**Kick-off: small motorised linear stage**

Builders of optical and laboratory instruments ask us for a single-axis slide stage, driven by its own stepper motor, that they can bolt down, home and step. Today they assemble one from loose parts and lose days aligning it. We plan 1,000 a year.

**Performance**
- Stroke 30 mm, top speed 20 mm/s.
- Thrust 17.5 N along the travel; payload 1.78 kg with the stage lying on its base.
- Positioning error within 0.02 mm.
- Motor holding torque 0.01 N m, since customers size their loads from it.
- A home signal before the carriage reaches its end stop.

**Room and mass**
- At most 120 mm long, 35 mm high and 35 mm wide, without cables.
- At most 180 g.
- Customers mount plates longer than the carriage, so a flat load must pass over both ends of the stage.

**What it must fit**
- Customer's bench: six M3 screws, three at 25 mm pitch in two rows 14 mm apart.
- Load: four M2.5 screws on 20 x 10 mm, the 20 along the travel.
- Motor face: NEMA 8, M2 on a 15.4 mm square, 15 mm pilot, 20 mm frame.
- Customer's driver: 24 V chopper, 0.5 A a phase, 2.6 W with both phases on at 20 C.
- Controller's home input: NPN, 5 to 24 V.

**Use:** clean, dry rooms up to 40 C, bolted to metal. The motor often holds position under current for hours. Service must be able to change a worn drive without taking the guide off its base.

**Cost and shop**
- Works cost aim: 190 euros.
- We build small stepper motors and precision fixtures.
- A dedicated tool is approved only for a piece needed at least 1,500 times a year.
- Final assembly is one fitter at a bench.

**Design reasoning**

**What the brief loads**

The worst steady case is 17.5 N of thrust at 20 mm/s. The worst static case is a stalled motor pushing the carriage against a stop. The guide sees 17.5 N of payload, plus the pitching moment when the load resists above the screw.

**From motor to carriage**

1. **Ball screw, 4 mm with 1 mm lead.**
   - Torque at rated thrust: 17.5 x 1 / (2π x 0.9) = 3.1 N mm, a third of the 10 N mm holding torque.
   - A sliding screw of this size, with friction of 0.15, is about 37% efficient and needs 7.5 N mm. That leaves little for the torque a stepper loses at speed.
   - A 2 mm lead needs 6.2 N mm and doubles the step.
   - With 1 mm, a 1.8 degree step moves 0.005 mm, and 20 mm/s is 1,200 rpm.
   - Stall thrust: 2π x 0.9 x 10 / 1 = 56 N.
   - The screw is class C5 with at most 0.005 mm axial play. C5 allows 0.018 mm of travel error on this length, so the two can reach 0.023 against the error budget of 0.02 mm.

2. **Motor in line, with no coupling.**
   - A 20 mm motor beside a 17 mm guide block needs 37 mm against the 35 allowed.
   - A coupling adds length, wind-up and a second thrust bearing.
   - So the screw turns in the motor's own bearings.
   - Grinding screw and rotor shaft from one blank makes a costly special. The cost aim decides for a bought screw whose 2.48 mm stub is bonded 12 mm deep into a hollow rotor shaft. At stall the bond sees 56 / (π x 2.48 x 12) = 0.6 MPa.

3. **One size 7 profile rail under the screw.**
   - Two 4 mm rods beside the nut, in 8 mm bushes, need 8 + 10.3 + 8 = 26.3 mm before any wall. The home sensor adds 9.1, which exceeds 35.
   - A load resisting at the load face, 10.5 mm above the screw, pitches the block with 17.5 x 10.5 = 184 N mm. That is a pair of 14 N forces over the 13 mm steel body, against a 980 N guide.
   - The rail is 70 long with 64 between the plates. Both plates straddle its ends, which saves length.

4. **Heights.** The screw runs 20 above the underside. The motor's top is then at 30, so the load face goes to 30.5 and a flat load clears everything.

**Keeping screw, nut and rail from fighting**

5. **Squareness.** A 0.8 mm high shoulder on the base places the rail. Its end, with an abutment in line, squares the motor plate.

6. **Float.** The nut has 0.3 mm on the diameter in the carriage and is tightened where the screw holds it, at the motor end. The far bearing (3 x 8 x 3) has 0.2 in its seat. Retaining compound fills this and sets with the carriage at the far end. The screw's journal slides in that bearing, with 0.8 to its shoulder for growth.

7. **Carriage open below.** A 5 mm way passes the 4 mm screw, so the carriage lifts off and the nut never leaves its thread. Motor, plate, screw and nut come out as one drive while the rail stays.

**A motor that also takes thrust**

8. **Magnetics.** Eight poles with five teeth each face a rotor with 50 teeth, which gives 1.8 degree steps. The stack is 40 sheets of 0.35, 14 mm. Two rotor packs enclose an axially magnetised ring. The air gap is 0.06. Spigots on both caps enter the honed bore with 0.02 play, so each can sit at most 0.01 off centre.

9. **Winding.** Each coil has 33 turns of 0.15 wire, with a mean turn of 39 mm. Four in series are 5.15 m, or 5.15 x 0.0175 / 0.0177 = 5.1 ohm. Both phases at 0.5 A give 2.55 W. The nylon formers are a class B grade for long holding.

10. **Thrust bearings.** Two 4 x 9 x 4 bearings carry rotor and thrust. A threaded nut and a wave washer preload them with 30 N, above the 17.5 N thrust, so neither direction opens the front bearing. It carries 47.5 N at rated thrust and 86 N in a stall: 0.21 and 0.38 of its 225 N static rating. For bores this small the axial limit is 0.25, so a stall overloads it: a front bearing rated 344 N or more must replace it.

11. **Motor plate.** Two M2.5 screws hold it from below. A stall tips it with 56 x 15 = 840 N mm. Over the 4.7 mm to the foot's edge that is 179 N, about 90 N a screw. The thinner end plate has only 2.7 mm when the carriage stalls against it, about 156 N a screw. Even an A2-50 screw yields only at 210 x 3.39 = 712 N, so both plates hold if each screw is tightened beyond 156 N.

**Finding home, and the wires**

12. A fork light barrier sits on the motor plate's flank, and a steel flag on the carriage cuts its beam 0.8 mm before the stop. The flag is set in a slot.

13. No cable moves. Four motor leads pass through a pinching clamp in the rear cap, inside which a small board joins them to the coils. The plugs are of two series, so they cannot be swapped.

**Mass and tooling decide the materials**

14. Base, plates, carriage and caps are 6061-T6. A steel base of the same 7.5 cm³ adds 39 g and takes the stage to 199 g. At 1,000 a year these pieces may not have their own tools, so they are milled and black anodised.

**Making**
- Base: underside, outline and holes first, then rail seat, shoulder and abutment.
- Both plates: foot and bearing or pilot seat in one set-up, which fixes the centre height.
- Carriage, caps: milled; seats bored.
- Laminations, 68,000 a year: stamped and interlocked. The stator pack is honed; the rotor is ground on its shaft.
- Coil formers and lead clamp halves: moulded nylon. Each is used twice per stage, so 2,000 a year justify a mould.
- Rotor shaft, preload nut, sensor spacers: turned.
- Flag: laser-cut and bent.
- Connector board: etched FR4.
- Bought: ball screw, guide, bearings, magnet, washer, sensor, plugs, screws.

**Assembly**
1. Fit the formers in the stator pack, wind the coils, solder and glue the board.
2. Bond packs and magnet on the keyed shaft. Grind, wash, magnetise, press on the bearings.
3. Close the motor with two M2 x 24 screws. Two M2 x 28 hold it to its plate.
4. Run the preload nut in with 0.08 N m, then ease it 15 degrees.
5. Bond in the screw with its nut; check run-out on the bench.
6. Screw down the rail, then the drive against shoulder and abutment.
7. Run the nut aside, lower the carriage, screw it to the block, then tighten the nut.
8. Fit the end plate with its compound wet.
9. Fit flag, spacers, sensor and plugs; test stroke and homing.

To change a drive, take off the load and unbolt the stage from the bench, since the plate screws enter from below. Then take off the end plate, free the nut and run it out of its seat, since it covers two of the carriage's screws. Last, lift off the carriage and undo the motor plate's screws. The end bearing was bonded to suit the old screw, so it is set anew.

**Check against the brief**
- Stroke 30 mm: met, 31 between stops and 30.2 from the home point to the far stop.
- Thrust 17.5 N: met at standstill, 56 N at the rated holding torque. At 20 mm/s: to be tested.
- Payload 1.78 kg: met with its centre over the carriage, 17.5 N on a 980 N guide. With the centre overhung: to be tested.
- Error 0.02 mm: missed on paper, 0.023 with the C5 screw and nut play of up to 0.005. A C3 screw, 0.008, makes it 0.013; step error and heat growth must then be added, and the stage tested.
- Holding torque 0.01 N m: to be tested.
- Home signal: met, 0.8 mm before the stop.
- Size: met, 106.7 x 30.5 x 29.1 mm over the sensor screws.
- Mass: met, 160 g.
- Load over both ends: met, 0.5 mm above the motor, 3.5 above the end plate.
- Bench and load patterns: met, six M3 at 25 in rows 14 apart, four M2.5 on 20 x 10.
- NEMA 8 pattern: met at the motor plate, which has all four threads. The motor uses two of them, with screws from its rear.
- Driver, 0.5 A a phase: met. 2.6 W at 20 C: to be tested. The coils take 2.55 W, and the leads add about 0.07 W.
- NPN home input: met, the sensor is NPN for 5 to 24 V.
- 40 C room under holding current: to be tested; estimate 90 C in the winding.
- Drive change with the guide in place: met.
- Tool rule and bench assembly: met; each stamped or moulded piece is needed at least 2,000 times a year, and steps 6 to 9 are hand work.
- 190 euros: not costed; part prices and shop times must be summed before release. Milled pieces without tools, shared mouldings, the bought guide and the bonded screw serve it.

**Trade-offs**
- There is no brake, and a ball screw can be driven backward. An upright load may sink when power is cut. The brief has the stage lying on its base, so the instructions packed with each stage, still to be written, must forbid mounting it with the travel upright, and say that the load may sink.
- The stops are bare metal. A crash at full speed can mark the front bearing, so the controller homes at 2 mm/s and keeps soft limits. These don't act before homing, so the new front bearing must be sized for a crash too.
- The base is 5 mm thick with through threads. A mounting screw that stands 1.5 mm above it touches the guide block, so the instructions must limit its reach to 5 mm into the base.

design.py (build123d, millimetres) builds the pieces and their assembly, and ends with product, the parts list, where each made piece names the folder of its shop programs. Its other words: bodies: what moves as one, the first standing still; joins: how the copies of a body hold; joints: a tree, each at 0 in the pose drawn; flexible: thin and springy; stops: copies that meet at the end of a range; couples: gears, screws, belts and cables; cables: drawn only; order: each copy with the way it comes from, and how far; show: about six seconds of the product at work; stands: false if it is held, hung or bolted down; mounted: what a wall, door or bench holds; in_place: wound, tied or threaded where it sits; carries: the load of its use; yearly: how many are made in a year; spec: the ratings, loads, sizes and flows of such a product; aside: pushed off its place meanwhile; drives: what moves each axis; tools: tool points with their payload; unit: two parts of one bought reducer or screw. Part 1 of 2:

FILE: design.py
import math

from build123d import *


# Ratings: mm, N, mm a second, N mm, and the ball screw's efficiency
STROKE, THRUST, TOP_SPEED, HOLDING_TORQUE, EFFICIENCY = 30, 17.5, 20, 10, 0.9

# Stations run along the travel from the far end; heights count from the base's underside.
WIDTH = 20
AXIS_H = 20
EDGE = 0.3  # chamfer on the outer edges of the milled pieces
LEAD_IN = 0.3  # chamfer at the mouths of seats
SMALL_EDGE = 0.2  # on the edges of the small pieces
BOND_PLAY = 0.02  # on the diameter of a seat that takes retaining compound

# ISO metric threads and their screws
PITCH = {1.2: 0.25, 2: 0.4, 2.5: 0.45, 3: 0.5, 9: 0.5}  # M9 is a fine thread
CLEARANCE = {2: 2.2, 2.5: 2.7}
RUN_OUT = 1.75  # pitches drilled beyond a blind thread
SOCKET_HEAD = {2: (3.8, 1.5, 1.1), 2.5: (4.5, 2, 1.4)}  # ISO 4762: head, key, its depth
KNURL_COUNT, KNURL_R, KNURL_DEPTH = 24, 0.6, 0.04
PAN_HEAD = (4, 1.6, 1, 2.4)  # ISO 7045 M2: diameter, height, edge radius, span of the recess
SMALL_PAN_HEAD = (3.5, 1.3, 0.8, 2.1)  # JIS B1111 M2
WING_W, WING_ROOT = 0.5, 0.3

# Base
BASE_L, BASE_T = 80, 5
HOLE_ROWS = 14
MOUNT_THREAD, MOUNT_PITCH = 3, 25
PLATE_THREAD, PLATE_SINK_D, PLATE_SINK = 2.5, 5, 2.6
PLATE_SCREW_L, PLATE_TAPPED = 5, 3.3  # they end short of the sensor's screws
SHOULDER_W, SHOULDER_H = 1.2, 0.8  # the rail lies against its flank, the plates against its ends
ABUTMENT_L, ABUTMENT_W = 2.5, 4  # in line with the shoulder's end: the two square the motor plate to the rail

# Miniature profile rail and standard block, size 7
RAIL_FIRST, RAIL_PITCH, RAIL_HOLES, RAIL_THREAD = 8, 15, 5, 2
RAIL_L, RAIL_W, RAIL_H = 70, 7, 4.8
RAIL_HOLE_D, RAIL_SINK_D, RAIL_SINK, RAIL_SCREW_L = 2.4, 4.2, 2.3, 6
BLOCK_AT, BLOCK_L, BLOCK_W, BLOCK_TOP, BLOCK_GAP = 43, 13, 17, 8, 1.5
BLOCK_BAND, BLOCK_RELIEF = 4, 0.2  # ground reference band on each flank
BLOCK_HOLES, BLOCK_THREAD, BLOCK_TAPPED, BLOCK_SCREW_L = (8, 12), 2, 2.5, 4
END_CAP_L, END_CAP_W, END_CAP_TOP, END_CAP_R, WIPER_T = 3.9, 16.6, 7.6, 0.5, 0.6
GUIDE_PLAY, WIPER_PLAY = 0.15, 0.03
GUIDE_BALL_D, GUIDE_BALLS, RACE_H, RACE_OUT, RETURN_OUT = 1.2, 28, 3.3, 3.6, 6.4
CAP_SCREW_D, CAP_SCREW_L, CAP_SCREW_SPOTS = 1.2, 6.5, ((-3, 6.3), (3, 6.3))
CAP_SCREW_HEAD, CAP_SCREW_RECESS, CAP_SCREW_HOLE_D, CAP_SCREW_TAPPED = (2, 0.5), (1.3, 0.3, 0.7), 1.3, 2.5
BALL_PLAY = 0.02  # between a ball and its track

# Shielded ball bearings
CAGE_W, CAGE_T = 0.4, 0.3
RING_EDGE, SHIELD_SINK, SHIELD_GAP = 0.15, 0.2, 0.1

# End plate
END_T, END_HEAD_R, END_FOOT_H, END_BLEND_R = 6, 7, 15.5, 2.5
END_BEARING = (3, 8, 3, 1.2, 8)  # MR83ZZ: bore, outside, width, ball, number of balls
END_SEAT_PLAY = 0.2  # retaining compound fills it, and sets where the screw holds the bearing
END_HOLE_D = 6
NOTCH_W, NOTCH_L, NOTCH_H, NOTCH_R = 7.06, 4.5, 5, 1.6  # both plates straddle the rail

# Motor plate
PLATE_T = 10
PLATE_BORE_D, PILOT_SEAT = 11, 2
MOTOR_TAPPED = 4.2  # all four NEMA 8 holes, so that the leads can face any side

# Carriage
CARRIAGE_AT, CARRIAGE_L, CARRIAGE_TOP = 31, 27.5, 27.5
LOAD_FACE_H, LOAD_FACE_W = 30.5, 17.4  # a load passes over both plates and the motor
SCREW_WAY_W, NUT_SEAT = 5, 9.5  # the way is open below: the carriage lifts off the screw
NUT_FLOAT = 0.3  # on the seat's diameter: the screw centres the nut before the flange is tightened
BLOCK_SINK_D, BLOCK_FLOOR = 4, 2
LIP_H = 0.8  # the block's reference edge
LOAD_THREAD, LOAD_TAPPED, LOAD_HOLES = 2.5, 4, (20, 10)  # about the carriage's middle

# Ball screw 4 x 1, right hand, with a compact flanged nut
SCREW_D, LEAD, THREAD_L = 4, 1, 64
SCREW_BALL_D, BALL_CIRCLE_D = 0.8, 4.14
JOURNAL_D, JOURNAL_L, END_FLOAT = 2.99, 4.5, 0.8  # slides in the end bearing
NECK_D, NECK_L = 3.2, 1.2  # run-out of the groove
STUB_L = 12  # bonded into the rotor shaft
NUT_D, NUT_L, NUT_BORE_D = 10, 12, 4.3
FLANGE_D, FLANGE_T, FLANGE_FLATS = 20, 3, 14
NUT_CIRCLE_D, NUT_HOLE_ANGLE, NUT_HOLE_D, NUT_THREAD = 15, 30, 2.9, 2.5
NUT_SCREW_L, NUT_TAPPED = 6, 3.7
CIRCUITS = ((5.75, 90), (8.25, 270))  # each deflector's depth under the flange's face, and its angle
CIRCUIT_BALLS, CROSSING, CROSSING_LIFT, DEFLECTOR_D, DEFLECTOR_SINK = 16, 70, 0.4, 3.4, 0.05

# Flag
FLAG_AT, FLAG_L, FLAG_T, FLAG_BEND_R, FLAG_FACE_H = 34.5, 20.5, 1, 0.5, 12
FLAG_W = 9
TAB_H, TAB_TOP_L, TAB_R, RAMP_R = 5.5, 2.6, 1, 2
FLAG_SLOT_AT, FLAG_SLOT_L = 42.4, 12.6
FLAG_SCREWS, FLAG_SCREW_H = (39, 45), 18
SMALL_THREAD = 2
FLAG_SCREW_L, FLAG_TAPPED = 3, 2.6

# Fork light barrier, U type, 13.4 x 16 x 6
SENSOR_L, SENSOR_W, SENSOR_T = 16, 13.4, 6
FORK_GAP, FORK_DEPTH = 5, 6.3
SENSOR_AT, SENSOR_H, SENSOR_HOLES, SENSOR_BACK = 76.5, 12.7, 8, 2.7
SENSOR_HOLE_D, BEAM_IN, APERTURE_W, APERTURE_H, APERTURE_DEPTH = 2.4, 2.5, 0.8, 1.8, 0.3
OUTLET_W, OUTLET_L, SLEEVE_D, SLEEVE_L = 4, 1, 3, 1.2
LAMP_D, LAMP_L, LAMP_R, LAMP_H = 1.8, 1.1, 0.7, 4.8
SPACER_D, SPACER_T = 5, 1.5
SENSOR_SCREW_L, SENSOR_TAPPED = 10, 3.1
SENSOR_CABLE_D = 2.7

# Motor, NEMA 8: 20 square, 28.2 over the pilot, four M2 on a 15.4 square
MOTOR_W, CORNER, CORNER_R = 20, 1.6, 1
FRONT_T, REAR_T = 5, 7.7
TIE_SQUARE, TIE_THREAD, RELIEF_W, RELIEF_R, RELIEF = 15.4, 2, 5, 3, 1.9
PILOT_D, PILOT_H, PILOT_PLAY = 15, 1.5, 0.03
TIE_SCREW_L, MOTOR_SCREW_L = 24, 28  # one diagonal closes the motor, the other runs on into its plate
CAVITY_FLATS, CAVITY_R, FRONT_CAVITY, REAR_CAVITY = 18, 2, 4, 5
SPIGOT_PLAY, SPIGOT_H, SPIGOT_CHAMFER, CAP_HOLE_D = 0.02, 0.7, 0.2, 7
MOTOR_BEARING = (4, 9, 4, 1.6, 7)  # 684ZZ, rated 640 N running and 225 N standing

# Thrust lock. The nut is run in with 0.08 N m, which just flattens the washer, then eased by 15 degrees.
# The washer then presses with 30 N, well above the rated thrust; under a stall it goes flat and the nut takes the load.
# The front bearing carries 47.5 N at the rated thrust and 86 N in a stall: 0.21 and 0.38 of its standing rating.
WAVE_OD, WAVE_ID, WAVE_T, WAVE_H, WAVES = 8.8, 7, 0.2, 0.22, 4
LOCK_THREAD, LOCK_L, LOCK_BORE_D, LOCK_SLOT_W, LOCK_SLOT = 9, 3, 6, 1.5, 0.6
LOCK_RANGE = 0.5  # what the nut can take up of the pack's and the caps' tolerances

# Laminations. The dies interlock them into packs, by height and not by count: a rotor pack holds half a sheet,
# and the stator pack is faced to 0.1. Each stator sheet lies a quarter turn on from the last.
SHEET_T, STATOR_SHEETS, MARK_D = 0.35, 40, 0.7
PEG_D, PEG_H, PEG_FIT, STATOR_PEG = 1, 0.2, 0.01, (8.7, 5.6)  # half-sheared, each tight in the pit of the next sheet
PEG_HOLE_D, PEG_HOLE = 1.1, 0.5  # the first sheet's pegs clock the front cap
POLES, POLE_TEETH, POLE_W, SHOE_BACK, YOKE_FLATS, YOKE_R = 8, 5, 1.6, 6.2, 17.6, 1.5
ROTOR_D, AIR_GAP, ROTOR_TEETH, ROTOR_SHEETS = 11, 0.06, 50, 14  # between the honed bore and the ground rotor
TOOTH_GAP, TOOTH_DEPTH, ROTOR_PEG_OUT = 0.36, 0.3, 4

# Rotor. The shaft's shoulders place both bearings and the first pack, so the packs' height sets no other size.
SHAFT_FIT = 0.004  # ground to k5 for the bearings
SHAFT_L, SHAFT_OUT, SHAFT_BORE_D, SHAFT_BORE_L, SHAFT_VENT_D = 25.5, 2, 2.5, 13, 2.3
PACK_SEAT_D, COLLAR_D, COLLAR_L, COLLAR_CHAMFER = 5.5, 6.5, 1.1, 0.5  # the packs clear the spigots by 0.4 and 0.9
KEYWAY_W, KEYWAY_DEPTH, KEY_H, KEY_PLAY = 1.5, 0.6, 0.5, 0.02
MAGNET_D, MAGNET_BORE_D, MAGNET_T = 10, 5.55, 1.5

# Winding: 33 turns of 0.15 wire a coil; a phase is four coils in series, wound in alternate senses
PHASE_AMPS, PHASE_OHMS = 0.5, 5.1
FORMER_WALL, FORMER_PLAY, FORMER_DRAFT = 0.6, 0.05, 0.5
RIM_FLATS, RIM_H, LINER_L, NEEDLE_WAY = 17.7, 1.9, 6.95, 1
POST_D, POST_FOOT_D, POST_FOOT_H, POST_OUT, POST_ANGLES = 0.9, 1.5, 3, 8.65, (22.5, 157.5, 247.5, 292.5)
COIL_BUILD, COIL_PLAY, WIRE_D, WIRE_BOW = 0.85, 0.02, 0.17, 0.6

# Lead outlet: four AWG 28 leads, soldered through the board and pinched between the two halves of a clamp
CLAMP_W, CLAMP_T, CLAMP_TOP = 12, 2.45, 12.5
LEAD_D, LEAD_XS = 0.9, (3.75, 0.75, -0.75, -3.75)  # A+, B+, A-, B-
WINDOW_W, DOVETAIL, CLAMP_IN, CLAMP_PLAY = 9.8, 20, 8.2, 0.05  # the rear cap's dovetail takes a pull on the leads
PINCH_D, PINCH_L, CORE_D = 0.7, 0.8, 0.38
BOARD_T, BOARD_HOLE_D, BOARD_NOTCH_W, LEAD_PAD_OUT, LEAD_HOLE_D = 0.8, 11.6, 1, 7.1, 0.6
COIL_PAD_OUT, COIL_PAD_ANGLES, COIL_HOLE_D = 7.5, (0, 315, 270, 225), 0.5  # in the order of the leads

# Plugs, of two series so that neither fits the other's socket: length, width, height, ways, pitch
CABLE_PLUG = (7.8, 12.3, 4.1, 4, 2.5)  # JST XHP-4 on the motor's leads
SENSOR_PLUG = (6.85, 7.8, 4.5, 3, 2)  # JST PHR-3
CABLE_KEY, CABLE_WAY_WALL, CABLE_WAY_H, CABLE_WAY_DEPTH = (1, 0.7), 0.6, 2.8, 2

# What follows from these
RAIL_AT = RAIL_FIRST + RAIL_PITCH * (RAIL_HOLES - 1) / 2
PLATE_AT = BASE_L - PLATE_T
PLATE_FOOT = BASE_T - AXIS_H
SHOULDER_L = PLATE_AT - END_T
CARRIAGE_FOOT, LOAD_FACE = BASE_T + BLOCK_TOP - AXIS_H, LOAD_FACE_H - AXIS_H
RAIL_HOLE_SPOTS = [(RAIL_FIRST + k * RAIL_PITCH, 0) for k in range(RAIL_HOLES)]
MOUNT_SPOTS = [(BASE_L / 2 + k * MOUNT_PITCH, s * HOLE_ROWS / 2) for k in (-1, 0, 1) for s in (-1, 1)]
PLATE_SPOTS = [(x, s * HOLE_ROWS / 2) for x in (END_T / 2, PLATE_AT + PLATE_T / 2) for s in (-1, 1)]
QUADRANTS = [(1, 1), (-1, 1), (-1, -1), (1, -1)]
TIE_SPOTS = [(a * TIE_SQUARE / 2, b * TIE_SQUARE / 2) for a, b in QUADRANTS]
TAPPED_TIE_SPOTS, PLAIN_TIE_SPOTS = TIE_SPOTS[0::2], TIE_SPOTS[1::2]
STATOR_PEGS = [tuple(Vector(STATOR_PEG).rotate(Axis.Z, 90 * k))[:2] for k in range(4)]
ROTOR_PEGS = [tuple(Vector(-ROTOR_PEG_OUT, 0).rotate(Axis.Z, 120 * k))[:2] for k in range(3)]
NUT_SPOTS = [(a * NUT_CIRCLE_D / 2 * math.cos(math.radians(NUT_HOLE_ANGLE)),
              b * NUT_CIRCLE_D / 2 * math.sin(math.radians(NUT_HOLE_ANGLE))) for a, b in QUADRANTS]
BLOCK_SPOTS = [(BLOCK_AT - CARRIAGE_AT + a * BLOCK_HOLES[0] / 2, b * BLOCK_HOLES[1] / 2) for a, b in QUADRANTS]
LOAD_SPOTS = [((CARRIAGE_L + a * LOAD_HOLES[0]) / 2, b * LOAD_HOLES[1] / 2) for a, b in QUADRANTS]
SENSOR_HEIGHTS = [SENSOR_H - SENSOR_HOLES / 2, SENSOR_H + SENSOR_HOLES / 2]
STACK_L = STATOR_SHEETS * SHEET_T
STATOR_BORE_D = ROTOR_D + 2 * AIR_GAP
SPIGOT_D = STATOR_BORE_D - SPIGOT_PLAY
SHAFT_D = MOTOR_BEARING[0] + SHAFT_FIT
ROTOR_BORE_D = PACK_SEAT_D + BOND_PLAY
TOOTH_ANGLE = 360 / ROTOR_TEETH
PACK_L = ROTOR_SHEETS * SHEET_T
STACK_AT = BASE_L + FRONT_T
REAR_AT = STACK_AT + STACK_L
SHAFT_AT = BASE_L - SHAFT_OUT
COLLAR_AT = STACK_AT - SHAFT_AT  # from the shaft's end
ROTOR_AT = STACK_AT + COLLAR_L
BEARING_SINK = MOTOR_BEARING[2]  # each bearing lies flush with its cap's joint face
BEARINGS_AT = [STACK_AT - BEARING_SINK, REAR_AT]
REAR_SEAT = BEARING_SINK + WAVE_H + LOCK_RANGE
THREAD_AT = END_T + END_FLOAT
NUT_AT = CARRIAGE_AT - FLANGE_T
BOARD_AT = REAR_AT + POST_FOOT_H
LINED = FORMER_PLAY + FORMER_WALL  # from the iron to the room for the coil
TRAVEL = [END_T - (NUT_AT - NUT_THREAD), PLATE_AT - CARRIAGE_AT - CARRIAGE_L]

ON_FACE = (Align.CENTER, Align.CENTER, Align.MIN)
UNDER_FACE = (Align.CENTER, Align.CENTER, Align.MAX)


def polar(radius, angle):
    return radius * math.cos(math.radians(angle)), radius * math.sin(math.radians(angle))


def tapped_hole(thread, depth):
    """A blind thread, with its core hole running on beyond it."""
    Hole(thread / 2, depth)
    Hole((thread - PITCH[thread]) / 2, depth + RUN_OUT * PITCH[thread])


def seat(diameter, depth, lead_in=LEAD_IN):
    """A bored seat with a lead-in."""
    Cylinder(diameter / 2, depth, align=UNDER_FACE, mode=Mode.SUBTRACT)
    Cone(diameter / 2, diameter / 2 + lead_in, lead_in, align=UNDER_FACE, mode=Mode.SUBTRACT)


def end_edges(part, *ends):
    """The outlines of the lowest (0) and highest (-1) face."""
    return [edge for end in ends for edge in part.faces().sort_by(Axis.Z)[end].outer_wire().edges()]


def broken_rectangle(x0, x1, y0, y1):
    with BuildSketch() as outline:
        with Locations((x0, y0)):
            Rectangle(x1 - x0, y1 - y0, align=Align.MIN)
        chamfer(outline.vertices(), EDGE)
    return outline.sketch


def motor_outline():
    with BuildSketch() as outline:
        Rectangle(MOTOR_W, MOTOR_W)
        chamfer(outline.vertices(), CORNER)
        fillet(outline.vertices(), CORNER_R)
    return outline.sketch


def octagon(flats, corner_r):
    with BuildSketch() as outline:
        RegularPolygon(flats / 2, POLES, major_radius=False, rotation=180 / POLES)
        fillet(outline.vertices(), corner_r)
    return outline.sketch


def end_plate_outline():
    with BuildSketch() as outline:
        with Locations((0, PLATE_FOOT)):
            Rectangle(WIDTH, END_FOOT_H - BASE_T, align=(Align.CENTER, Align.MIN))
        Circle(END_HEAD_R)
        fillet(outline.vertices().filter_by(lambda v: v.Y < 0 and abs(v.X) < END_HEAD_R), END_BLEND_R)
        chamfer(outline.vertices().filter_by(lambda v: abs(v.X) > WIDTH / 2 - EDGE), EDGE)
    return outline.sketch


def rail_notch(face, grown=0):
    """The pocket that takes the rail's end, in a plate's foot."""
    with BuildSketch(Plane((0, PLATE_FOOT, face), x_dir=(1, 0, 0), z_dir=(0, 1, 0))) as notch:
        RectangleRounded(NOTCH_W + 2 * grown, 2 * (NOTCH_L + grown), NOTCH_R + grown)
    return notch.sketch


def dovetail(low, play=0):
    """The lead clamp's waist and its window in the rear cap, from the level low to the motor's side."""
    mouth = WINDOW_W / 2 - play
    root = mouth + (MOTOR_W / 2 - low) * math.tan(math.radians(DOVETAIL))
    with BuildSketch() as outline:
        Polygon((-root, low), (root, low), (mouth, MOTOR_W / 2), (-mouth, MOTOR_W / 2), align=None)
    return outline.sketch


def corner_reliefs():
    with BuildSketch(Plane.XY.offset(-REAR_T)) as reliefs:
        with GridLocations(MOTOR_W, MOTOR_W, 2, 2):
            RectangleRounded(2 * RELIEF_W, 2 * RELIEF_W, RELIEF_R)
    return reliefs.sketch


def rail_section(play):
    with BuildSketch(Plane.YZ) as section:
        with Locations((0, -play)):
            Rectangle(RAIL_W + 2 * play, RAIL_H + 2 * play, align=(Align.CENTER, Align.MIN))
        chamfer(section.vertices(), SMALL_EDGE)
    return section.sketch


def make_base():
    with BuildPart() as base:
        extrude(broken_rectangle(0, BASE_L, -WIDTH / 2, WIDTH / 2), BASE_T)
        chamfer(end_edges(base, 0, -1), EDGE)
        with Locations((RAIL_AT, (RAIL_W + SHOULDER_W) / 2, BASE_T)):
            Box(SHOULDER_L, SHOULDER_W, SHOULDER_H, align=ON_FACE)
        with Locations((PLATE_AT, -HOLE_ROWS / 2, BASE_T)):
            Box(ABUTMENT_L, ABUTMENT_W, SHOULDER_H, align=(Align.MAX, Align.CENTER, Align.MIN))
        with Locations(*MOUNT_SPOTS):
            Hole(MOUNT_THREAD / 2)
        with Locations(*RAIL_HOLE_SPOTS):
            Hole(RAIL_THREAD / 2)
        with Locations(*[Location((x, y, 0), (180, 0, 0)) for x, y in PLATE_SPOTS]):
            CounterBoreHole(CLEARANCE[PLATE_THREAD] / 2, PLATE_SINK_D / 2, PLATE_SINK)
    return base.part


def make_end_plate():
    with BuildPart() as plate:
        extrude(end_plate_outline(), END_T)
        chamfer(end_edges(plate, 0, -1), EDGE)
        with Locations((0, 0, END_T)):
            seat(END_BEARING[1] + END_SEAT_PLAY, END_BEARING[2])
            Hole(END_HOLE_D / 2)
        extrude(rail_notch(END_T), NOTCH_H, mode=Mode.SUBTRACT)
        extrude(rail_notch(END_T, LEAD_IN), LEAD_IN, taper=45, mode=Mode.SUBTRACT)
        with Locations(*[Location((s * HOLE_ROWS / 2, PLATE_FOOT, END_T / 2), (90, 0, 0)) for s in (-1, 1)]):
            tapped_hole(PLATE_THREAD, PLATE_TAPPED)
    return plate.part


def make_motor_plate():
    with BuildPart() as plate:
        extrude(broken_rectangle(-WIDTH / 2, WIDTH / 2, PLATE_FOOT, MOTOR_W / 2), PLATE_T)
        chamfer(end_edges(plate, 0, -1), EDGE)
        with Locations((0, 0, PLATE_T)):
            seat(PILOT_D, PILOT_SEAT)
        with Locations(Rot(180, 0, 0)):
            seat(PLATE_BORE_D, PLATE_T)
        with Locations(*[(x, y, PLATE_T) for x, y in TIE_SPOTS]):
            tapped_hole(TIE_THREAD, MOTOR_TAPPED)
        extrude(rail_notch(0), NOTCH_H, mode=Mode.SUBTRACT)
        extrude(rail_notch(0, LEAD_IN), LEAD_IN, taper=45, mode=Mode.SUBTRACT)
        with Locations(*[Location((s * HOLE_ROWS / 2, PLATE_FOOT, PLATE_T / 2), (90, 0, 0)) for s in (-1, 1)]):
            tapped_hole(PLATE_THREAD, PLATE_TAPPED)
        with Locations(*[Location((-WIDTH / 2, h - AXIS_H, SENSOR_AT - PLATE_AT), (0, -90, 0)) for h in SENSOR_HEIGHTS]):
            tapped_hole(SMALL_THREAD, SENSOR_TAPPED)
    return plate.part


def make_carriage():
    """The origin lies on the screw's axis, at the nut's end."""
    top = CARRIAGE_TOP - AXIS_H
    with BuildPart() as carriage:
        extrude(Pos(0, 0, top) * broken_rectangle(0, CARRIAGE_L, -WIDTH / 2, WIDTH / 2), CARRIAGE_FOOT - LIP_H - top)
        flanks = carriage.faces().sort_by(Axis.Z)[-1].edges().filter_by(Axis.X)
        chamfer(flanks, SMALL_EDGE)
        extrude(Pos(0, 0, top) * broken_rectangle(0, CARRIAGE_L, -LOAD_FACE_W / 2, LOAD_FACE_W / 2), LOAD_FACE - top)
        chamfer(end_edges(carriage, -1), SMALL_EDGE)
        with Locations((CARRIAGE_L / 2, BLOCK_W / 2, CARRIAGE_FOOT)):
            Box(CARRIAGE_L, WIDTH, LIP_H, align=(Align.CENTER, Align.MAX, Align.MAX), mode=Mode.SUBTRACT)
        with Locations((CARRIAGE_L / 2, 0, SCREW_WAY_W / 2)):
            Box(CARRIAGE_L, SCREW_WAY_W, AXIS_H, align=UNDER_FACE, mode=Mode.SUBTRACT)
        with Locations(*[(x, y, LOAD_FACE) for x, y in BLOCK_SPOTS]):  # these heads lie below the nut's body
            CounterBoreHole(CLEARANCE[BLOCK_THREAD] / 2, BLOCK_SINK_D / 2, LOAD_FACE - CARRIAGE_FOOT - BLOCK_FLOOR)
        with Locations(*[(x, y, LOAD_FACE) for x, y in LOAD_SPOTS]):
            tapped_hole(LOAD_THREAD, LOAD_TAPPED)
        with Locations(Rot(0, -90, 0)):
            seat(NUT_D + NUT_FLOAT, NUT_SEAT)
        with Locations(*[Location((0, y, z), (0, -90, 0)) for y, z in NUT_SPOTS]):
            tapped_hole(NUT_THREAD, NUT_TAPPED)
        with Locations(*[Location((x - CARRIAGE_AT, -WIDTH / 2, FLAG_SCREW_H - AXIS_H), (90, 0, 0)) for x in FLAG_SCREWS]):
            tapped_hole(SMALL_THREAD, FLAG_TAPPED)
    return carriage.part


def make_flag():
    bend = FLAG_BEND_R + FLAG_T
    with BuildPart() as flag:
        with BuildSketch(Plane.YZ) as section:
            Polygon((0, 0), (FLAG_W, 0), (FLAG_W, FLAG_T), (FLAG_T, FLAG_T), (FLAG_T, TAB_H), (0, TAB_H), align=None)
            fillet(section.vertices().sort_by_distance((0, 0))[0], bend)
            fillet(section.vertices().sort_by_distance((FLAG_T, FLAG_T))[0], FLAG_BEND_R)
        extrude(amount=FLAG_L)
        with BuildSketch(Plane.XZ) as side:  # a low lip, and a ramp of 45 degrees up to the tab
            ramp = FLAG_L - TAB_TOP_L
            Polygon((0, 0), (FLAG_L, 0), (FLAG_L, TAB_H), (ramp, TAB_H), (ramp - TAB_H + bend, bend), (0, bend), align=None)
            fillet(side.vertices().sort_by_distance((FLAG_L, TAB_H))[0], TAB_R)
            fillet(side.vertices().sort_by_distance((ramp - TAB_H + bend, bend))[0], RAMP_R)
        extrude(amount=-FLAG_W, mode=Mode.INTERSECT)
        with BuildSketch():
            with Locations((FLAG_SLOT_AT - FLAG_AT, FLAG_SCREW_H - FLAG_FACE_H)):
                SlotOverall(FLAG_SLOT_L, CLEARANCE[SMALL_THREAD])
        extrude(amount=FLAG_T, mode=Mode.SUBTRACT)
    return flag.part


def make_sensor_spacer():
    with BuildPart() as spacer:
        Cylinder(SPACER_D / 2, SPACER_T, align=ON_FACE)
        chamfer(end_edges(spacer, -1), SMALL_EDGE)
        Hole(CLEARANCE[SMALL_THREAD] / 2)
    return spacer.part


def cap_blank(thickness, cavity, seat_depth):
    """What both motor caps share. The joint face is z = 0 and the stator lies above it."""
    with BuildPart() as cap:
        extrude(motor_outline(), -thickness)
        chamfer(end_edges(cap, 0), EDGE)
        extrude(octagon(CAVITY_FLATS, CAVITY_R), -cavity, mode=Mode.SUBTRACT)
        with Locations((0, 0, SPIGOT_H)):  # enters the stator's honed bore and keeps the air gap even
            Cylinder(SPIGOT_D / 2, SPIGOT_H + cavity, align=UNDER_FACE)
        chamfer(end_edges(cap, -1), SPIGOT_CHAMFER)
        with Locations((0, 0, SPIGOT_H)):
            seat(MOTOR_BEARING[1], SPIGOT_H + seat_depth)
    return cap.part


def make_front_cap():
    with BuildPart() as cap:
        add(cap_blank(FRONT_T, FRONT_CAVITY, BEARING_SINK))
        with Locations((0, 0, -FRONT_T)):  # NEMA 8 pilot
            Cylinder((PILOT_D - PILOT_PLAY) / 2, PILOT_H, align=UNDER_FACE)
        chamfer(end_edges(cap, 0), EDGE)
        with Locations((0, 0, SPIGOT_H)):
            Hole(MOTOR_BEARING[1] / 2, SPIGOT_H + BEARING_SINK)
            Hole(CAP_HOLE_D / 2)
        with Locations(*TAPPED_TIE_SPOTS):
            Hole(TIE_THREAD / 2)
        with Locations(*PLAIN_TIE_SPOTS):
            Hole(CLEARANCE[TIE_THREAD] / 2)
        with Locations(*STATOR_PEGS):
            Hole(PEG_HOLE_D / 2, PEG_HOLE)
    return cap.part


def make_rear_cap():
    with BuildPart() as cap:
        add(cap_blank(REAR_T, REAR_CAVITY, REAR_SEAT))
        with Locations(Location((0, 0, -REAR_T), (180, 0, 0))):  # the preload nut's thread runs out into the bearing's seat
            Hole(LOCK_THREAD / 2, REAR_T - REAR_SEAT)
        extrude(dovetail(BOARD_HOLE_D / 2), -REAR_CAVITY, mode=Mode.SUBTRACT)
        extrude(corner_reliefs(), RELIEF, mode=Mode.SUBTRACT)
        with Locations(*TIE_SPOTS):
            Hole(CLEARANCE[TIE_THREAD] / 2)
    return cap.part


def stator_slots():
    """The room between the poles, open toward the middle."""
    flank = (POLE_TEETH * TOOTH_ANGLE - math.degrees(2 * TOOTH_GAP / STATOR_BORE_D)) / 2
    half_shoe = SHOE_BACK * math.tan(math.radians(flank))
    with BuildSketch() as slots:
        add(octagon(YOKE_FLATS, YOKE_R))
        with PolarLocations(0, POLES):
            Rectangle(MOTOR_W / 2, POLE_W, align=(Align.MIN, Align.CENTER), mode=Mode.SUBTRACT)
            Polygon((0, 0), (SHOE_BACK, -half_shoe), (SHOE_BACK, half_shoe), align=None, mode=Mode.SUBTRACT)
    return slots.sketch


def stator_bore(stock=0):
    with BuildSketch() as bore:
        Circle(STATOR_BORE_D / 2 - stock)
        gaps = POLE_TEETH - 1
        for pole in range(POLES):
            first = pole * 360 / POLES - TOOTH_ANGLE * (gaps - 1) / 2
            with PolarLocations(STATOR_BORE_D / 2, gaps, first, gaps * TOOTH_ANGLE):
                SlotOverall(2 * TOOTH_DEPTH, TOOTH_GAP)
    return bore.sketch


def stator_outline():
    with BuildSketch() as outline:
        add(motor_outline())
        with Locations((MOTOR_W / 2, 0)):  # marks the rolling direction
            Circle(MARK_D / 2, mode=Mode.SUBTRACT)
    return outline.sketch


def interlock(spots):
    """Pegs under a sheet, and the pits that they leave in its top."""
    with Locations(*spots):
        Cylinder((PEG_D + PEG_FIT) / 2, PEG_H, align=UNDER_FACE)
    with Locations(*[(x, y, SHEET_T) for x, y in spots]):
        Hole(PEG_D / 2, PEG_H)


def make_stator_lamination():
    with BuildPart() as sheet:
        with BuildSketch():
            add(stator_outline())
            add(stator_slots(), mode=Mode.SUBTRACT)
            add(stator_bore(), mode=Mode.SUBTRACT)
            with Locations(*TIE_SPOTS):
                Circle(CLEARANCE[TIE_THREAD] / 2, mode=Mode.SUBTRACT)
        extrude(amount=SHEET_T)
        interlock(STATOR_PEGS)
    return sheet.part


def rotor_outline(stock=0):
    """The teeth lie a quarter of a pitch off the key: a pack that is turned over is half a pitch from the other."""
    with BuildSketch() as outline:
        Circle(ROTOR_D / 2 + stock)
        with PolarLocations(ROTOR_D / 2, ROTOR_TEETH, TOOTH_ANGLE / 4):
            SlotOverall(2 * TOOTH_DEPTH, TOOTH_GAP, mode=Mode.SUBTRACT)
    return outline.sketch


def rotor_bore():
    with BuildSketch() as bore:
        Circle(ROTOR_BORE_D / 2)
        with Locations((PACK_SEAT_D / 2, 0)):
            Rectangle(2 * KEY_H, KEYWAY_W - KEY_PLAY, mode=Mode.SUBTRACT)
    return bore.sketch


def make_rotor_lamination():
    with BuildPart() as sheet:
        extrude(rotor_outline(), SHEET_T)
        extrude(rotor_bore(), SHEET_T, mode=Mode.SUBTRACT)
        interlock(ROTOR_PEGS)
    return sheet.part


def make_rotor_magnet():
    with BuildPart() as magnet:
        Cylinder(MAGNET_D / 2, MAGNET_T, align=ON_FACE)
        Hole(MAGNET_BORE_D / 2)
    return magnet.part


def make_rotor_shaft():
    """z = 0 is the end that takes the ball screw."""
    with BuildPart() as shaft:
        with Locations((0, 0, COLLAR_AT)):
            Cylinder(COLLAR_D / 2, COLLAR_L, align=ON_FACE)
            chamfer(end_edges(shaft, 0), COLLAR_CHAMFER)  # it bears on the inner ring only
            Cylinder(PACK_SEAT_D / 2, STACK_L, align=ON_FACE)
            chamfer(end_edges(shaft, -1), LEAD_IN)
        Cylinder(SHAFT_D / 2, SHAFT_L, align=ON_FACE)
        chamfer(end_edges(shaft, 0, -1), SMALL_EDGE)
        with Locations((PACK_SEAT_D / 2 - KEYWAY_DEPTH, 0, COLLAR_AT)):
            Box(COLLAR_D, KEYWAY_W, STACK_L, align=(Align.MIN, Align.CENTER, Align.MIN), mode=Mode.SUBTRACT)
        with Locations(Rot(180, 0, 0)):
            seat(SHAFT_BORE_D, SHAFT_BORE_L, SMALL_EDGE)
            Hole(SHAFT_VENT_D / 2)
    return shaft.part


def make_preload_nut():
    """Threaded outside; z = 0 bears on the wave washer."""
    with BuildPart() as nut:
        Cylinder(LOCK_THREAD / 2, LOCK_L, align=ON_FACE)
        chamfer(end_edges(nut, 0, -1), LEAD_IN)
        Hole(LOCK_BORE_D / 2)
        with Locations((0, 0, LOCK_L)):
            Box(LOCK_THREAD, LOCK_SLOT_W, LOCK_SLOT, align=UNDER_FACE, mode=Mode.SUBTRACT)
    return nut.part


def shoe_backs(grown):
    with BuildSketch() as outline:
        RegularPolygon(SHOE_BACK + grown, POLES, major_radius=False, rotation=180 / POLES)
    return outline.sketch


def slot_rooms(inset):
    """What lies between yoke, poles and shoes, that far off the iron."""
    with BuildSketch() as rooms:
        add(octagon(YOKE_FLATS - 2 * inset, YOKE_R - inset))
        add(shoe_backs(inset), mode=Mode.SUBTRACT)
        with PolarLocations(0, POLES):
            Rectangle(MOTOR_W / 2, POLE_W + 2 * inset, align=(Align.MIN, Align.CENTER), mode=Mode.SUBTRACT)
    return rooms.sketch


def needle_ways():
    with BuildSketch() as ways:
        with PolarLocations((SHOE_BACK + LINED / 2) / math.cos(math.pi / POLES), POLES, 180 / POLES):
            Rectangle(2 * LINED, NEEDLE_WAY)
    return ways.sketch


def make_coil_former():
    """z = 0 lies on the stack's end. The liners cover yoke, pole and shoe in each slot, and meet those of the other former."""
    with BuildPart() as former:
        extrude(slot_rooms(FORMER_PLAY), LINER_L, dir=(0, 0, -1), taper=FORMER_DRAFT)
        for room in (slot_rooms(LINED), needle_ways()):
            extrude(room, LINER_L, dir=(0, 0, -1), taper=-FORMER_DRAFT, mode=Mode.SUBTRACT)
        with BuildSketch():  # rim, and a cheek over each shoe
            add(octagon(RIM_FLATS, CAVITY_R))
            add(octagon(YOKE_FLATS - 2 * LINED, YOKE_R - LINED), mode=Mode.SUBTRACT)
            add(shoe_backs(LINED))
            add(shoe_backs(FORMER_PLAY), mode=Mode.SUBTRACT)
            add(needle_ways(), mode=Mode.SUBTRACT)
        extrude(amount=RIM_H)
        with BuildSketch():  # over the ends of the poles
            with PolarLocations(SHOE_BACK + FORMER_PLAY, POLES):
                Rectangle(RIM_FLATS / 2 - SHOE_BACK - FORMER_PLAY, POLE_W + 2 * LINED, align=(Align.MIN, Align.CENTER))
        extrude(amount=FORMER_WALL)
        with Locations(*[polar(POST_OUT, a) for a in POST_ANGLES]):  # they carry the board
            Cylinder(POST_FOOT_D / 2, POST_FOOT_H, align=ON_FACE)
            Cylinder(POST_D / 2, POST_FOOT_H + BOARD_T, align=ON_FACE)
    return former.part


def make_coil():
    """Wound about x, on the pole that lies along +x; z = 0 is the middle of the stack."""
    bare = LINED + COIL_PLAY
    across, along = POLE_W + 2 * bare, STACK_L + 2 * (FORMER_WALL + COIL_PLAY)
    with BuildPart() as coil:
        with BuildSketch(Plane.YZ.offset(SHOE_BACK + bare)):
            RectangleRounded(across + 2 * COIL_BUILD, along + 2 * COIL_BUILD, COIL_BUILD)
            Rectangle(across, along, mode=Mode.SUBTRACT)
        extrude(amount=YOKE_FLATS / 2 - SHOE_BACK - 2 * bare)
    return coil.part


def board_outline():
    with BuildSketch() as outline:
        add(octagon(RIM_FLATS, CAVITY_R))
        Circle(BOARD_HOLE_D / 2, mode=Mode.SUBTRACT)
        for angle in POST_ANGLES:
            with PolarLocations(POST_OUT + BOARD_NOTCH_W, 1, angle):
                SlotCenterToCenter(2 * BOARD_NOTCH_W, BOARD_NOTCH_W, mode=Mode.SUBTRACT)
    return outline.sketch


def make_connector_board():
    with BuildPart() as board:
        extrude(board_outline(), BOARD_T)
        with Locations(*[(x, LEAD_PAD_OUT) for x in LEAD_XS]):
            Hole(LEAD_HOLE_D / 2)
        with Locations(*[polar(COIL_PAD_OUT, a) for a in COIL_PAD_ANGLES]):
            Hole(COIL_HOLE_D / 2)
    return board.part


def make_lead_clamp():
    """One half, about the motor's axis; z = 0 is the face that meets the other."""
    side = MOTOR_W / 2
    with BuildPart() as clamp:
        with BuildSketch():
            add(dovetail(CLAMP_IN, 2 * CLAMP_PLAY))
            add(octagon(RIM_FLATS + 2 * CLAMP_PLAY, CAVITY_R), mode=Mode.SUBTRACT)
            with Locations((0, side)):
                Rectangle(WINDOW_W - 4 * CLAMP_PLAY, CLAMP_PLAY, align=(Align.CENTER, Align.MIN))
            with Locations((0, CLAMP_TOP)):
                Rectangle(CLAMP_W, CLAMP_TOP - side - CLAMP_PLAY, align=(Align.CENTER, Align.MAX))
        extrude(amount=-CLAMP_T)
        with Locations(*[Location((x, side, 0), (90, 0, 0)) for x in LEAD_XS]):  # grooves, each with a rib that pinches its lead
            Hole(PINCH_D / 2)
            with Locations((0, 0, -PINCH_L / 2), Location((0, 0, PINCH_L / 2), (180, 0, 0))):
                Cylinder(LEAD_D / 2, CLAMP_TOP - side, align=UNDER_FACE, mode=Mode.SUBTRACT)
    return clamp.part


def crimp_plug(length, width, height, ways, pitch):
    with BuildPart() as plug:
        Box(length, width, height, align=(Align.MIN, Align.CENTER, Align.MIN))
        with Locations(*[(length, s * width / 4, height) for s in (-1, 1)]):  # keys
            Box(length / 2, *CABLE_KEY, align=(Align.MAX, Align.CENTER, Align.MIN))
        with BuildSketch(Plane.YZ):
            with Locations((0, height / 2)):
                with GridLocations(pitch, 1, ways, 1):
                    Rectangle(pitch - CABLE_WAY_WALL, CABLE_WAY_H)
        extrude(amount=CABLE_WAY_DEPTH, mode=Mode.SUBTRACT)
    return plug.part


def make_cable_plug():
    return crimp_plug(*CABLE_PLUG)


def make_sensor_plug():
    return crimp_plug(*SENSOR_PLUG)


def make_wave_washer():
    def wave(radius):
        rise = (WAVE_H - WAVE_T) / 2
        return Edge.make_spline([(*polar(radius, a), rise + rise * math.cos(math.radians(WAVES * a))) for a in range(0, 360, 10)], periodic=True)

    with BuildPart() as washer:
        extrude(Face.make_surface_from_curves(wave(WAVE_ID / 2), wave(WAVE_OD / 2)), WAVE_T, dir=(0, 0, 1))
    return washer.part


def bearing_inner_ring(bore, outside, width, ball, count):
    middle = (bore + outside) / 4
    with BuildPart() as ring:
        Cylinder(middle - ball / 3, width, align=ON_FACE)
        Hole(bore / 2)
        with Locations((0, 0, width / 2)):
            Torus(middle, ball / 2 + BALL_PLAY, mode=Mode.SUBTRACT)
    return ring.part


def bearing_outer_ring(bore, outside, width, ball, count):
    """With its two shields, which lie a little under the faces."""
    middle = (bore + outside) / 4
    with BuildPart() as ring:
        Cylinder(outside / 2, width, align=ON_FACE)
        chamfer(end_edges(ring, 0, -1), RING_EDGE)
        Hole(middle - ball / 3 + SHIELD_GAP)
        with Locations((0, 0, 0), (0, 0, width)):
            Cylinder(middle + ball / 3, 2 * SHIELD_SINK, mode=Mode.SUBTRACT)
        with Locations((0, 0, width / 2)):
            Cylinder(middle + ball / 3, width - 4 * SHIELD_SINK, mode=Mode.SUBTRACT)
            Torus(middle, ball / 2 + BALL_PLAY, mode=Mode.SUBTRACT)
    return ring.part


def bearing_balls(bore, outside, width, ball, count):
    """In their cage."""
    middle = (bore + outside) / 4
    with BuildPart() as cage:
        with Locations((0, 0, width / 2)):
            Cylinder(middle + CAGE_W / 2, CAGE_T)
            Hole(middle - CAGE_W / 2)
            with PolarLocations(middle, count):
                Sphere(ball / 2, rotation=(0, 0, 90))
    return cage.part


def make_motor_bearing_balls():
    return bearing_balls(*MOTOR_BEARING)


def make_end_bearing_balls():
    return bearing_balls(*END_BEARING)


def make_motor_bearing_inner_ring():
    return bearing_inner_ring(*MOTOR_BEARING)


def make_motor_bearing_outer_ring():
    return bearing_outer_ring(*MOTOR_BEARING)


def make_end_bearing_inner_ring():
    return bearing_inner_ring(*END_BEARING)


def make_end_bearing_outer_ring():
    return bearing_outer_ring(*END_BEARING)


def ball_track():
    """One turn of the ball groove, from +x at z = 0."""
    with BuildPart() as track:
        with BuildLine() as path:
            Helix(LEAD, LEAD, BALL_CIRCLE_D / 2)
        with BuildSketch(Plane.XZ):
            with Locations((BALL_CIRCLE_D / 2, 0)):
                Circle(SCREW_BALL_D / 2 + BALL_PLAY)
        sweep(path=path.line, is_frenet=True)
    return track.part


def make_ball_screw():
    """z = 0 is the shoulder at the far end."""
    shoulder = SHAFT_AT - THREAD_AT
    with BuildPart() as screw:
        Cylinder(SCREW_D / 2, THREAD_L, align=ON_FACE)
        with Locations(*[(0, 0, k * LEAD) for k in range(-1, THREAD_L // LEAD + 1)]):
            add(ball_track(), mode=Mode.SUBTRACT)
        Cylinder(JOURNAL_D / 2, JOURNAL_L, align=UNDER_FACE)
        with Locations((0, 0, THREAD_L)):
            Cylinder(NECK_D / 2, NECK_L, align=ON_FACE)
        with Locations((0, 0, shoulder)):
            Cylinder(SCREW_D / 2, shoulder - THREAD_L - NECK_L, align=UNDER_FACE)
            Cylinder((SHAFT_BORE_D - BOND_PLAY) / 2, STUB_L, align=ON_FACE)
        chamfer(end_edges(screw, 0, -1), LEAD_IN)
    return screw.part


def make_ball_nut():
    """z = 0 is the flange's outer face."""
    with BuildPart() as nut:
        with BuildSketch():
            Circle(FLANGE_D / 2)
            Rectangle(FLANGE_D, FLANGE_FLATS, mode=Mode.INTERSECT)
        extrude(amount=FLANGE_T)
        chamfer(end_edges(nut, 0, -1), SMALL_EDGE)
        Cylinder(NUT_D / 2, NUT_L, align=ON_FACE)
        chamfer(end_edges(nut, -1), LEAD_IN)
        Hole(NUT_BORE_D / 2)
        with Locations(*[(0, 0, k * LEAD) for k in range(-1, NUT_L // LEAD + 1)]):
            add(ball_track(), mode=Mode.SUBTRACT)
        with Locations(*[circuit * Rot(0, 90, 0) for circuit in circuit_places()]):
            Cylinder(DEFLECTOR_D / 2, NUT_D, align=ON_FACE, mode=Mode.SUBTRACT)
        with Locations(*NUT_SPOTS):
            Hole(NUT_HOLE_D / 2)
    return nut.part


def circuit_places():
    return [Pos(0, 0, depth) * Rot(0, 0, angle) for depth, angle in CIRCUITS]


def circuit_point(angle):
    """A ball's centre, from -180 to 180 degrees. At 0 the deflector lifts it over the land, back by one lead."""
    phase = math.pi * min(max(angle / CROSSING, -0.5), 0.5)
    return (*polar(BALL_CIRCLE_D / 2 + CROSSING_LIFT * math.cos(phase), angle), LEAD * (angle / 360 - math.sin(phase) / 2))


def make_nut_deflector():
    with BuildPart() as deflector:
        Cylinder(NUT_D / 2 - DEFLECTOR_SINK, NUT_L)
        Cylinder(DEFLECTOR_D / 2, NUT_D, rotation=(0, 90, 0), align=ON_FACE, mode=Mode.INTERSECT)
        Hole(NUT_BORE_D / 2)
        with BuildLine() as channel:
            Spline(*[circuit_point(angle) for angle in range(-80, 81, 20)])
        with BuildSketch(channel.line ^ 0):
            Circle(SCREW_BALL_D / 2 + 3 * BALL_PLAY)
        sweep(path=channel.line, mode=Mode.SUBTRACT)
    return deflector.part


def balls(diameter, centres):
    with BuildPart() as row:
        with Locations(*centres):
            Sphere(diameter / 2)
    return row.part


def make_nut_ball_circuit():
    return balls(SCREW_BALL_D, [circuit_point(360 * k / CIRCUIT_BALLS - 180) for k in range(CIRCUIT_BALLS)])


def make_guide_ball_loop():
    """Along the rail, round an end cap and back through the block."""
    loop = SlotCenterToCenter(BLOCK_L, RETURN_OUT - RACE_OUT).wire()
    return balls(GUIDE_BALL_D, [loop @ (k / GUIDE_BALLS) for k in range(GUIDE_BALLS)])


def make_guide_rail():
    with BuildPart() as rail:
        extrude(rail_section(0), RAIL_L / 2, both=True)
        with Locations(*[Location((0, s * RACE_OUT, RACE_H), (0, 90, 0)) for s in (-1, 1)]):
            Hole(GUIDE_BALL_D / 2 + BALL_PLAY)
        with Locations(*[(x - RAIL_AT, y, RAIL_H) for x, y in RAIL_HOLE_SPOTS]):
            CounterBoreHole(RAIL_HOLE_D / 2, RAIL_SINK_D / 2, RAIL_SINK)
    return rail.part


def cap_screw_places(x, turns=(0,)):
    return [Rot(0, 0, turn) * Location((x, y, z), (0, 90, 0)) for turn in turns for y, z in CAP_SCREW_SPOTS]


def make_guide_block():
    """z = 0 is the rail's seat."""
    with BuildPart() as block:
        with BuildSketch(Plane.YZ) as section:
            with Locations((0, BLOCK_GAP)):
                Rectangle(BLOCK_W - 2 * BLOCK_RELIEF, BLOCK_TOP - BLOCK_GAP, align=(Align.CENTER, Align.MIN))
            with Locations((0, BLOCK_TOP)):
                Rectangle(BLOCK_W, BLOCK_BAND, align=(Align.CENTER, Align.MAX))
            chamfer(section.vertices().group_by(Axis.Y)[-1], SMALL_EDGE)
        extrude(amount=BLOCK_L / 2, both=True)
        extrude(rail_section(GUIDE_PLAY), BLOCK_L, both=True, mode=Mode.SUBTRACT)
        with Locations(*[Location((0, s * y, RACE_H), (0, 90, 0)) for s in (-1, 1) for y in (RACE_OUT, RETURN_OUT)]):
            Hole(GUIDE_BALL_D / 2 + BALL_PLAY)
        with Locations((0, 0, BLOCK_TOP)):
            with GridLocations(*BLOCK_HOLES, 2, 2):
                Hole(BLOCK_THREAD / 2, BLOCK_TAPPED)
        with Locations(*cap_screw_places(BLOCK_L / 2, (0, 180))):
            Hole(CAP_SCREW_D / 2, CAP_SCREW_TAPPED)
    return block.part


def guide_cap_section():
    with BuildSketch(Plane.YZ) as section:
        with Locations((0, BLOCK_GAP)):
            Rectangle(END_CAP_W, END_CAP_TOP - BLOCK_GAP, align=(Align.CENTER, Align.MIN))
        fillet(section.vertices(), END_CAP_R)
    return section.sketch


def make_guide_end_cap():
    """x = 0 lies on the block's end; two channels turn the balls round."""
    with BuildPart() as cap:
        extrude(guide_cap_section(), END_CAP_L)
        extrude(rail_section(GUIDE_PLAY), END_CAP_L, mode=Mode.SUBTRACT)
        with Locations(*[(0, s * (RACE_OUT + RETURN_OUT) / 2, RACE_H) for s in (-1, 1)]):
            Torus((RETURN_OUT - RACE_OUT) / 2, GUIDE_BALL_D / 2 + 2 * BALL_PLAY, mode=Mode.SUBTRACT)
        with Locations(*cap_screw_places(0)):
            Hole(CAP_SCREW_HOLE_D / 2)
    return cap.part


def make_guide_wiper():
    with BuildPart() as wiper:
        extrude(guide_cap_section(), WIPER_T)
        extrude(rail_section(WIPER_PLAY), WIPER_T, mode=Mode.SUBTRACT)
        with Locations(*cap_screw_places(0)):
            Hole(CAP_SCREW_HOLE_D / 2)
    return wiper.part


def make_guide_cap_screw():
    diameter, height = CAP_SCREW_HEAD
    with BuildPart() as screw:
        Cylinder(diameter / 2, height, align=ON_FACE)
        Cylinder(CAP_SCREW_D / 2, CAP_SCREW_L, align=UNDER_FACE)
        with Locations(*[Location((0, 0, height), turn) for turn in (0, 90)]):
            Box(*CAP_SCREW_RECESS, mode=Mode.SUBTRACT)
    return screw.part

def make_home_sensor():
    """The origin lies under the middle between the two screw holes; the fork opens toward -x."""
    tips = SENSOR_BACK - SENSOR_L
    with BuildPart() as sensor:
        with BuildSketch() as outline:
            with Locations((tips, 0)):
                Rectangle(SENSOR_L, SENSOR_W, align=(Align.MIN, Align.CENTER))
                Rectangle(FORK_DEPTH, FORK_GAP, align=(Align.MIN, Align.CENTER), mode=Mode.SUBTRACT)
            chamfer(outline.vertices().group_by(Axis.X)[0], EDGE)
        extrude(amount=SENSOR_T)
        fillet(end_edges(sensor, 0, -1), SMALL_EDGE)
        with Locations((SENSOR_BACK, 0, SENSOR_T / 2)):
            Box(OUTLET_L, OUTLET_W, OUTLET_W, align=(Align.MIN, Align.CENTER, Align.CENTER))
            Cylinder(SLEEVE_D / 2, OUTLET_L + SLEEVE_L, rotation=(0, 90, 0), align=ON_FACE)
        with Locations((tips + BEAM_IN, 0, SENSOR_T / 2)):  # apertures of emitter and receiver
            Box(APERTURE_W, FORK_GAP + 2 * APERTURE_DEPTH, APERTURE_H, mode=Mode.SUBTRACT)
        with GridLocations(1, SENSOR_HOLES, 1, 2):
            Hole(SENSOR_HOLE_D / 2)
    return sensor.part


def make_sensor_lamp():
    with BuildPart() as lamp:
        Cylinder(LAMP_D / 2, LAMP_L, align=ON_FACE)
        fillet(end_edges(lamp, -1), LAMP_R)
    return lamp.part


def socket_screw(thread, length):
    head, key, depth = SOCKET_HEAD[thread]
    with BuildPart() as screw:
        Cylinder(head / 2, thread, align=ON_FACE)
        Cylinder(thread / 2, length, align=UNDER_FACE)
        chamfer(end_edges(screw, 0, -1), SMALL_EDGE)
        with BuildSketch(Plane.XY.offset(thread)):
            RegularPolygon(key / 2, 6, major_radius=False)
        extrude(amount=-depth, mode=Mode.SUBTRACT)
    return screw.part


def pan_screw(head, length):
    diameter, height, edge_r, span = head
    with BuildPart() as screw:
        Cylinder(diameter / 2, height, align=ON_FACE)
        fillet(end_edges(screw, -1), edge_r)
        Cylinder(SMALL_THREAD / 2, length, align=UNDER_FACE)
        chamfer(end_edges(screw, 0), SMALL_EDGE)
        with BuildSketch(Plane.XZ) as wing:  # cross recess
            Polygon((-span / 2, height), (-WING_ROOT, WING_ROOT), (WING_ROOT, WING_ROOT), (span / 2, height), align=None)
        for turn in (0, 90):
            extrude(Rot(0, 0, turn) * wing.sketch, WING_W / 2, both=True, mode=Mode.SUBTRACT)
    return screw.part


def make_plate_screw():
    return socket_screw(PLATE_THREAD, PLATE_SCREW_L)


def make_nut_screw():
    with BuildPart() as screw:
        add(socket_screw(NUT_THREAD, NUT_SCREW_L))
        with PolarLocations(SOCKET_HEAD[NUT_THREAD][0] / 2 + KNURL_R - KNURL_DEPTH, KNURL_COUNT):
            Hole(KNURL_R)
    return screw.part


def make_rail_screw():
    return socket_screw(RAIL_THREAD, RAIL_SCREW_L)


def make_block_screw():
    return socket_screw(BLOCK_THREAD, BLOCK_SCREW_L)


def make_motor_screw():
    return pan_screw(SMALL_PAN_HEAD, MOTOR_SCREW_L)


def make_tie_screw():
    return pan_screw(SMALL_PAN_HEAD, TIE_SCREW_L)


def make_flag_screw():
    return pan_screw(PAN_HEAD, FLAG_SCREW_L)


def make_sensor_screw():
    return pan_screw(PAN_HEAD, SENSOR_SCREW_L)


def upright(station, across=0, height=0):
    """z points up from the base, -y to the sensor's side."""
    return Location(Plane((station, height, WIDTH / 2 - across), x_dir=(1, 0, 0), z_dir=(0, 1, 0)))


def on_axis(station):
    """z runs along the screw toward the motor, y up from the base."""
    return Location(Plane((station, AXIS_H, WIDTH / 2), x_dir=(0, 0, -1), z_dir=(1, 0, 0)))


def in_motor(station):
    """z runs along the screw toward the rear, y to the connector."""
    return on_axis(station) * Rot(0, 0, 90)


def on_side(station, height, lift=0):
    return Pos(station, height, WIDTH + lift)


FLIP = Rot(0, 180, 0)
PLUGS_AT = [Pos(158, 22, 0), Pos(158, 7, 0)]

if __name__ == "__main__":
    stator_lamination, rotor_lamination = make_stator_lamination(), make_rotor_lamination()
    coil, coil_former, lead_clamp = make_coil(), make_coil_former(), make_lead_clamp()
    inner_ring, outer_ring = make_motor_bearing_inner_ring(), make_motor_bearing_outer_ring()
    end_cap, wiper, sensor_spacer = make_guide_end_cap(), make_guide_wiper(), make_sensor_spacer()
    plate_screw, nut_screw, rail_screw, block_screw = make_plate_screw(), make_nut_screw(), make_rail_screw(), make_block_screw()
    motor_screw, tie_screw, flag_screw, sensor_screw = make_motor_screw(), make_tie_screw(), make_flag_screw(), make_sensor_screw()
    deflector, cap_screw = make_nut_deflector(), make_guide_cap_screw()
    ball_circuit, ball_loop, caged_balls = make_nut_ball_circuit(), make_guide_ball_loop(), make_motor_bearing_balls()
    block_place = upright(BLOCK_AT, 0, BASE_T)
    sensor_place = on_side(SENSOR_AT, SENSOR_H, SPACER_T)
    pack_places = [in_motor(ROTOR_AT), in_motor(ROTOR_AT + 2 * PACK_L + MAGNET_T) * Rot(180, 0, 0)]  # the second is turned over on the key
    head_seat = in_motor(REAR_AT + REAR_T - RELIEF)
    assembly = Compound(children=[
        upright(0) * make_base(),  # Base-1
        on_axis(0) * make_end_plate(),  # End plate-1
        on_axis(PLATE_AT) * make_motor_plate(),  # Motor plate-1
        *[upright(x, y, PLATE_SINK) * FLIP * plate_screw for x, y in PLATE_SPOTS],  # Plate screw
        on_axis(END_T - END_BEARING[2]) * make_end_bearing_outer_ring(),  # End bearing outer ring-1
        on_axis(END_T - END_BEARING[2]) * make_end_bearing_inner_ring(),  # End bearing inner ring-1
        on_axis(END_T - END_BEARING[2]) * make_end_bearing_balls(),  # End bearing balls-1
        upright(RAIL_AT, 0, BASE_T) * make_guide_rail(),  # Guide rail-1
        *[upright(x, y, BASE_T + RAIL_H - RAIL_SINK) * rail_screw for x, y in RAIL_HOLE_SPOTS],  # Rail screw
        block_place * make_guide_block(),  # Guide block-1
        *[block_place * Rot(0, 0, a) * Pos(BLOCK_L / 2, 0, 0) * end_cap for a in (0, 180)],  # Guide end cap
        *[block_place * Rot(0, 0, a) * Pos(BLOCK_L / 2 + END_CAP_L, 0, 0) * wiper for a in (0, 180)],  # Guide wiper
        *[block_place * place * cap_screw for place in cap_screw_places(BLOCK_L / 2 + END_CAP_L + WIPER_T, (0, 180))],  # Guide cap screw
        *[block_place * Pos(0, s * (RACE_OUT + RETURN_OUT) / 2, RACE_H) * ball_loop for s in (-1, 1)],  # Guide ball loop
        upright(CARRIAGE_AT, 0, AXIS_H) * make_carriage(),  # Carriage-1
        *[upright(CARRIAGE_AT + x, y, BASE_T + BLOCK_TOP + BLOCK_FLOOR) * block_screw for x, y in BLOCK_SPOTS],  # Block screw
        on_axis(THREAD_AT) * Rot(0, 0, 360 * (THREAD_AT - NUT_AT) / LEAD) * make_ball_screw(),  # Ball screw-1
        on_axis(NUT_AT) * make_ball_nut(),  # Ball nut-1
        *[on_axis(NUT_AT) * circuit * deflector for circuit in circuit_places()],  # Nut deflector
        *[on_axis(NUT_AT) * circuit * ball_circuit for circuit in circuit_places()],  # Nut ball circuit
        *[on_axis(NUT_AT) * Pos(x, y) * FLIP * nut_screw for x, y in NUT_SPOTS],  # Nut screw
        on_side(FLAG_AT, FLAG_FACE_H) * make_flag(),  # Flag-1
        *[on_side(x, FLAG_SCREW_H, FLAG_T) * Rot(0, 0, 30) * flag_screw for x in FLAG_SCREWS],  # Flag screw
        sensor_place * make_home_sensor(),  # Home sensor-1
        sensor_place * Pos(SENSOR_BACK - SENSOR_L + FORK_DEPTH, 0, LAMP_H) * Rot(0, -90, 0) * make_sensor_lamp(),  # Sensor lamp-1
        *[on_side(SENSOR_AT, h) * sensor_spacer for h in SENSOR_HEIGHTS],  # Sensor spacer
        *[on_side(SENSOR_AT, h, SPACER_T + SENSOR_T) * sensor_screw for h in SENSOR_HEIGHTS],  # Sensor screw
        *[head_seat * Pos(x, y) * motor_screw for x, y in PLAIN_TIE_SPOTS],  # Motor screw
        in_motor(STACK_AT) * make_front_cap(),  # Front cap-1
        in_motor(REAR_AT) * FLIP * make_rear_cap(),  # Rear cap-1
        *[head_seat * Pos(x, y) * tie_screw for x, y in TAPPED_TIE_SPOTS],  # Tie screw
        *[in_motor(STACK_AT + k * SHEET_T) * Rot(0, 0, 90 * k) * stator_lamination for k in range(STATOR_SHEETS)],  # Stator lamination
        in_motor(STACK_AT) * FLIP * coil_former,  # Coil former-1
        in_motor(REAR_AT) * coil_former,  # Coil former-2
        *[in_motor(STACK_AT + STACK_L / 2) * Rot(0, 0, k * 360 / POLES) * coil for k in range(POLES)],  # Coil
        in_motor(BOARD_AT) * make_connector_board(),  # Connector board-1
        *[in_motor(REAR_AT + CLAMP_T) * Rot(0, a, 0) * lead_clamp for a in (0, 180)],  # Lead clamp
        in_motor(SHAFT_AT) * make_rotor_shaft(),  # Rotor shaft-1
        *[place * Pos(0, 0, k * SHEET_T) * rotor_lamination for place in pack_places for k in range(ROTOR_SHEETS)],  # Rotor lamination
        in_motor(ROTOR_AT + PACK_L) * make_rotor_magnet(),  # Rotor magnet-1
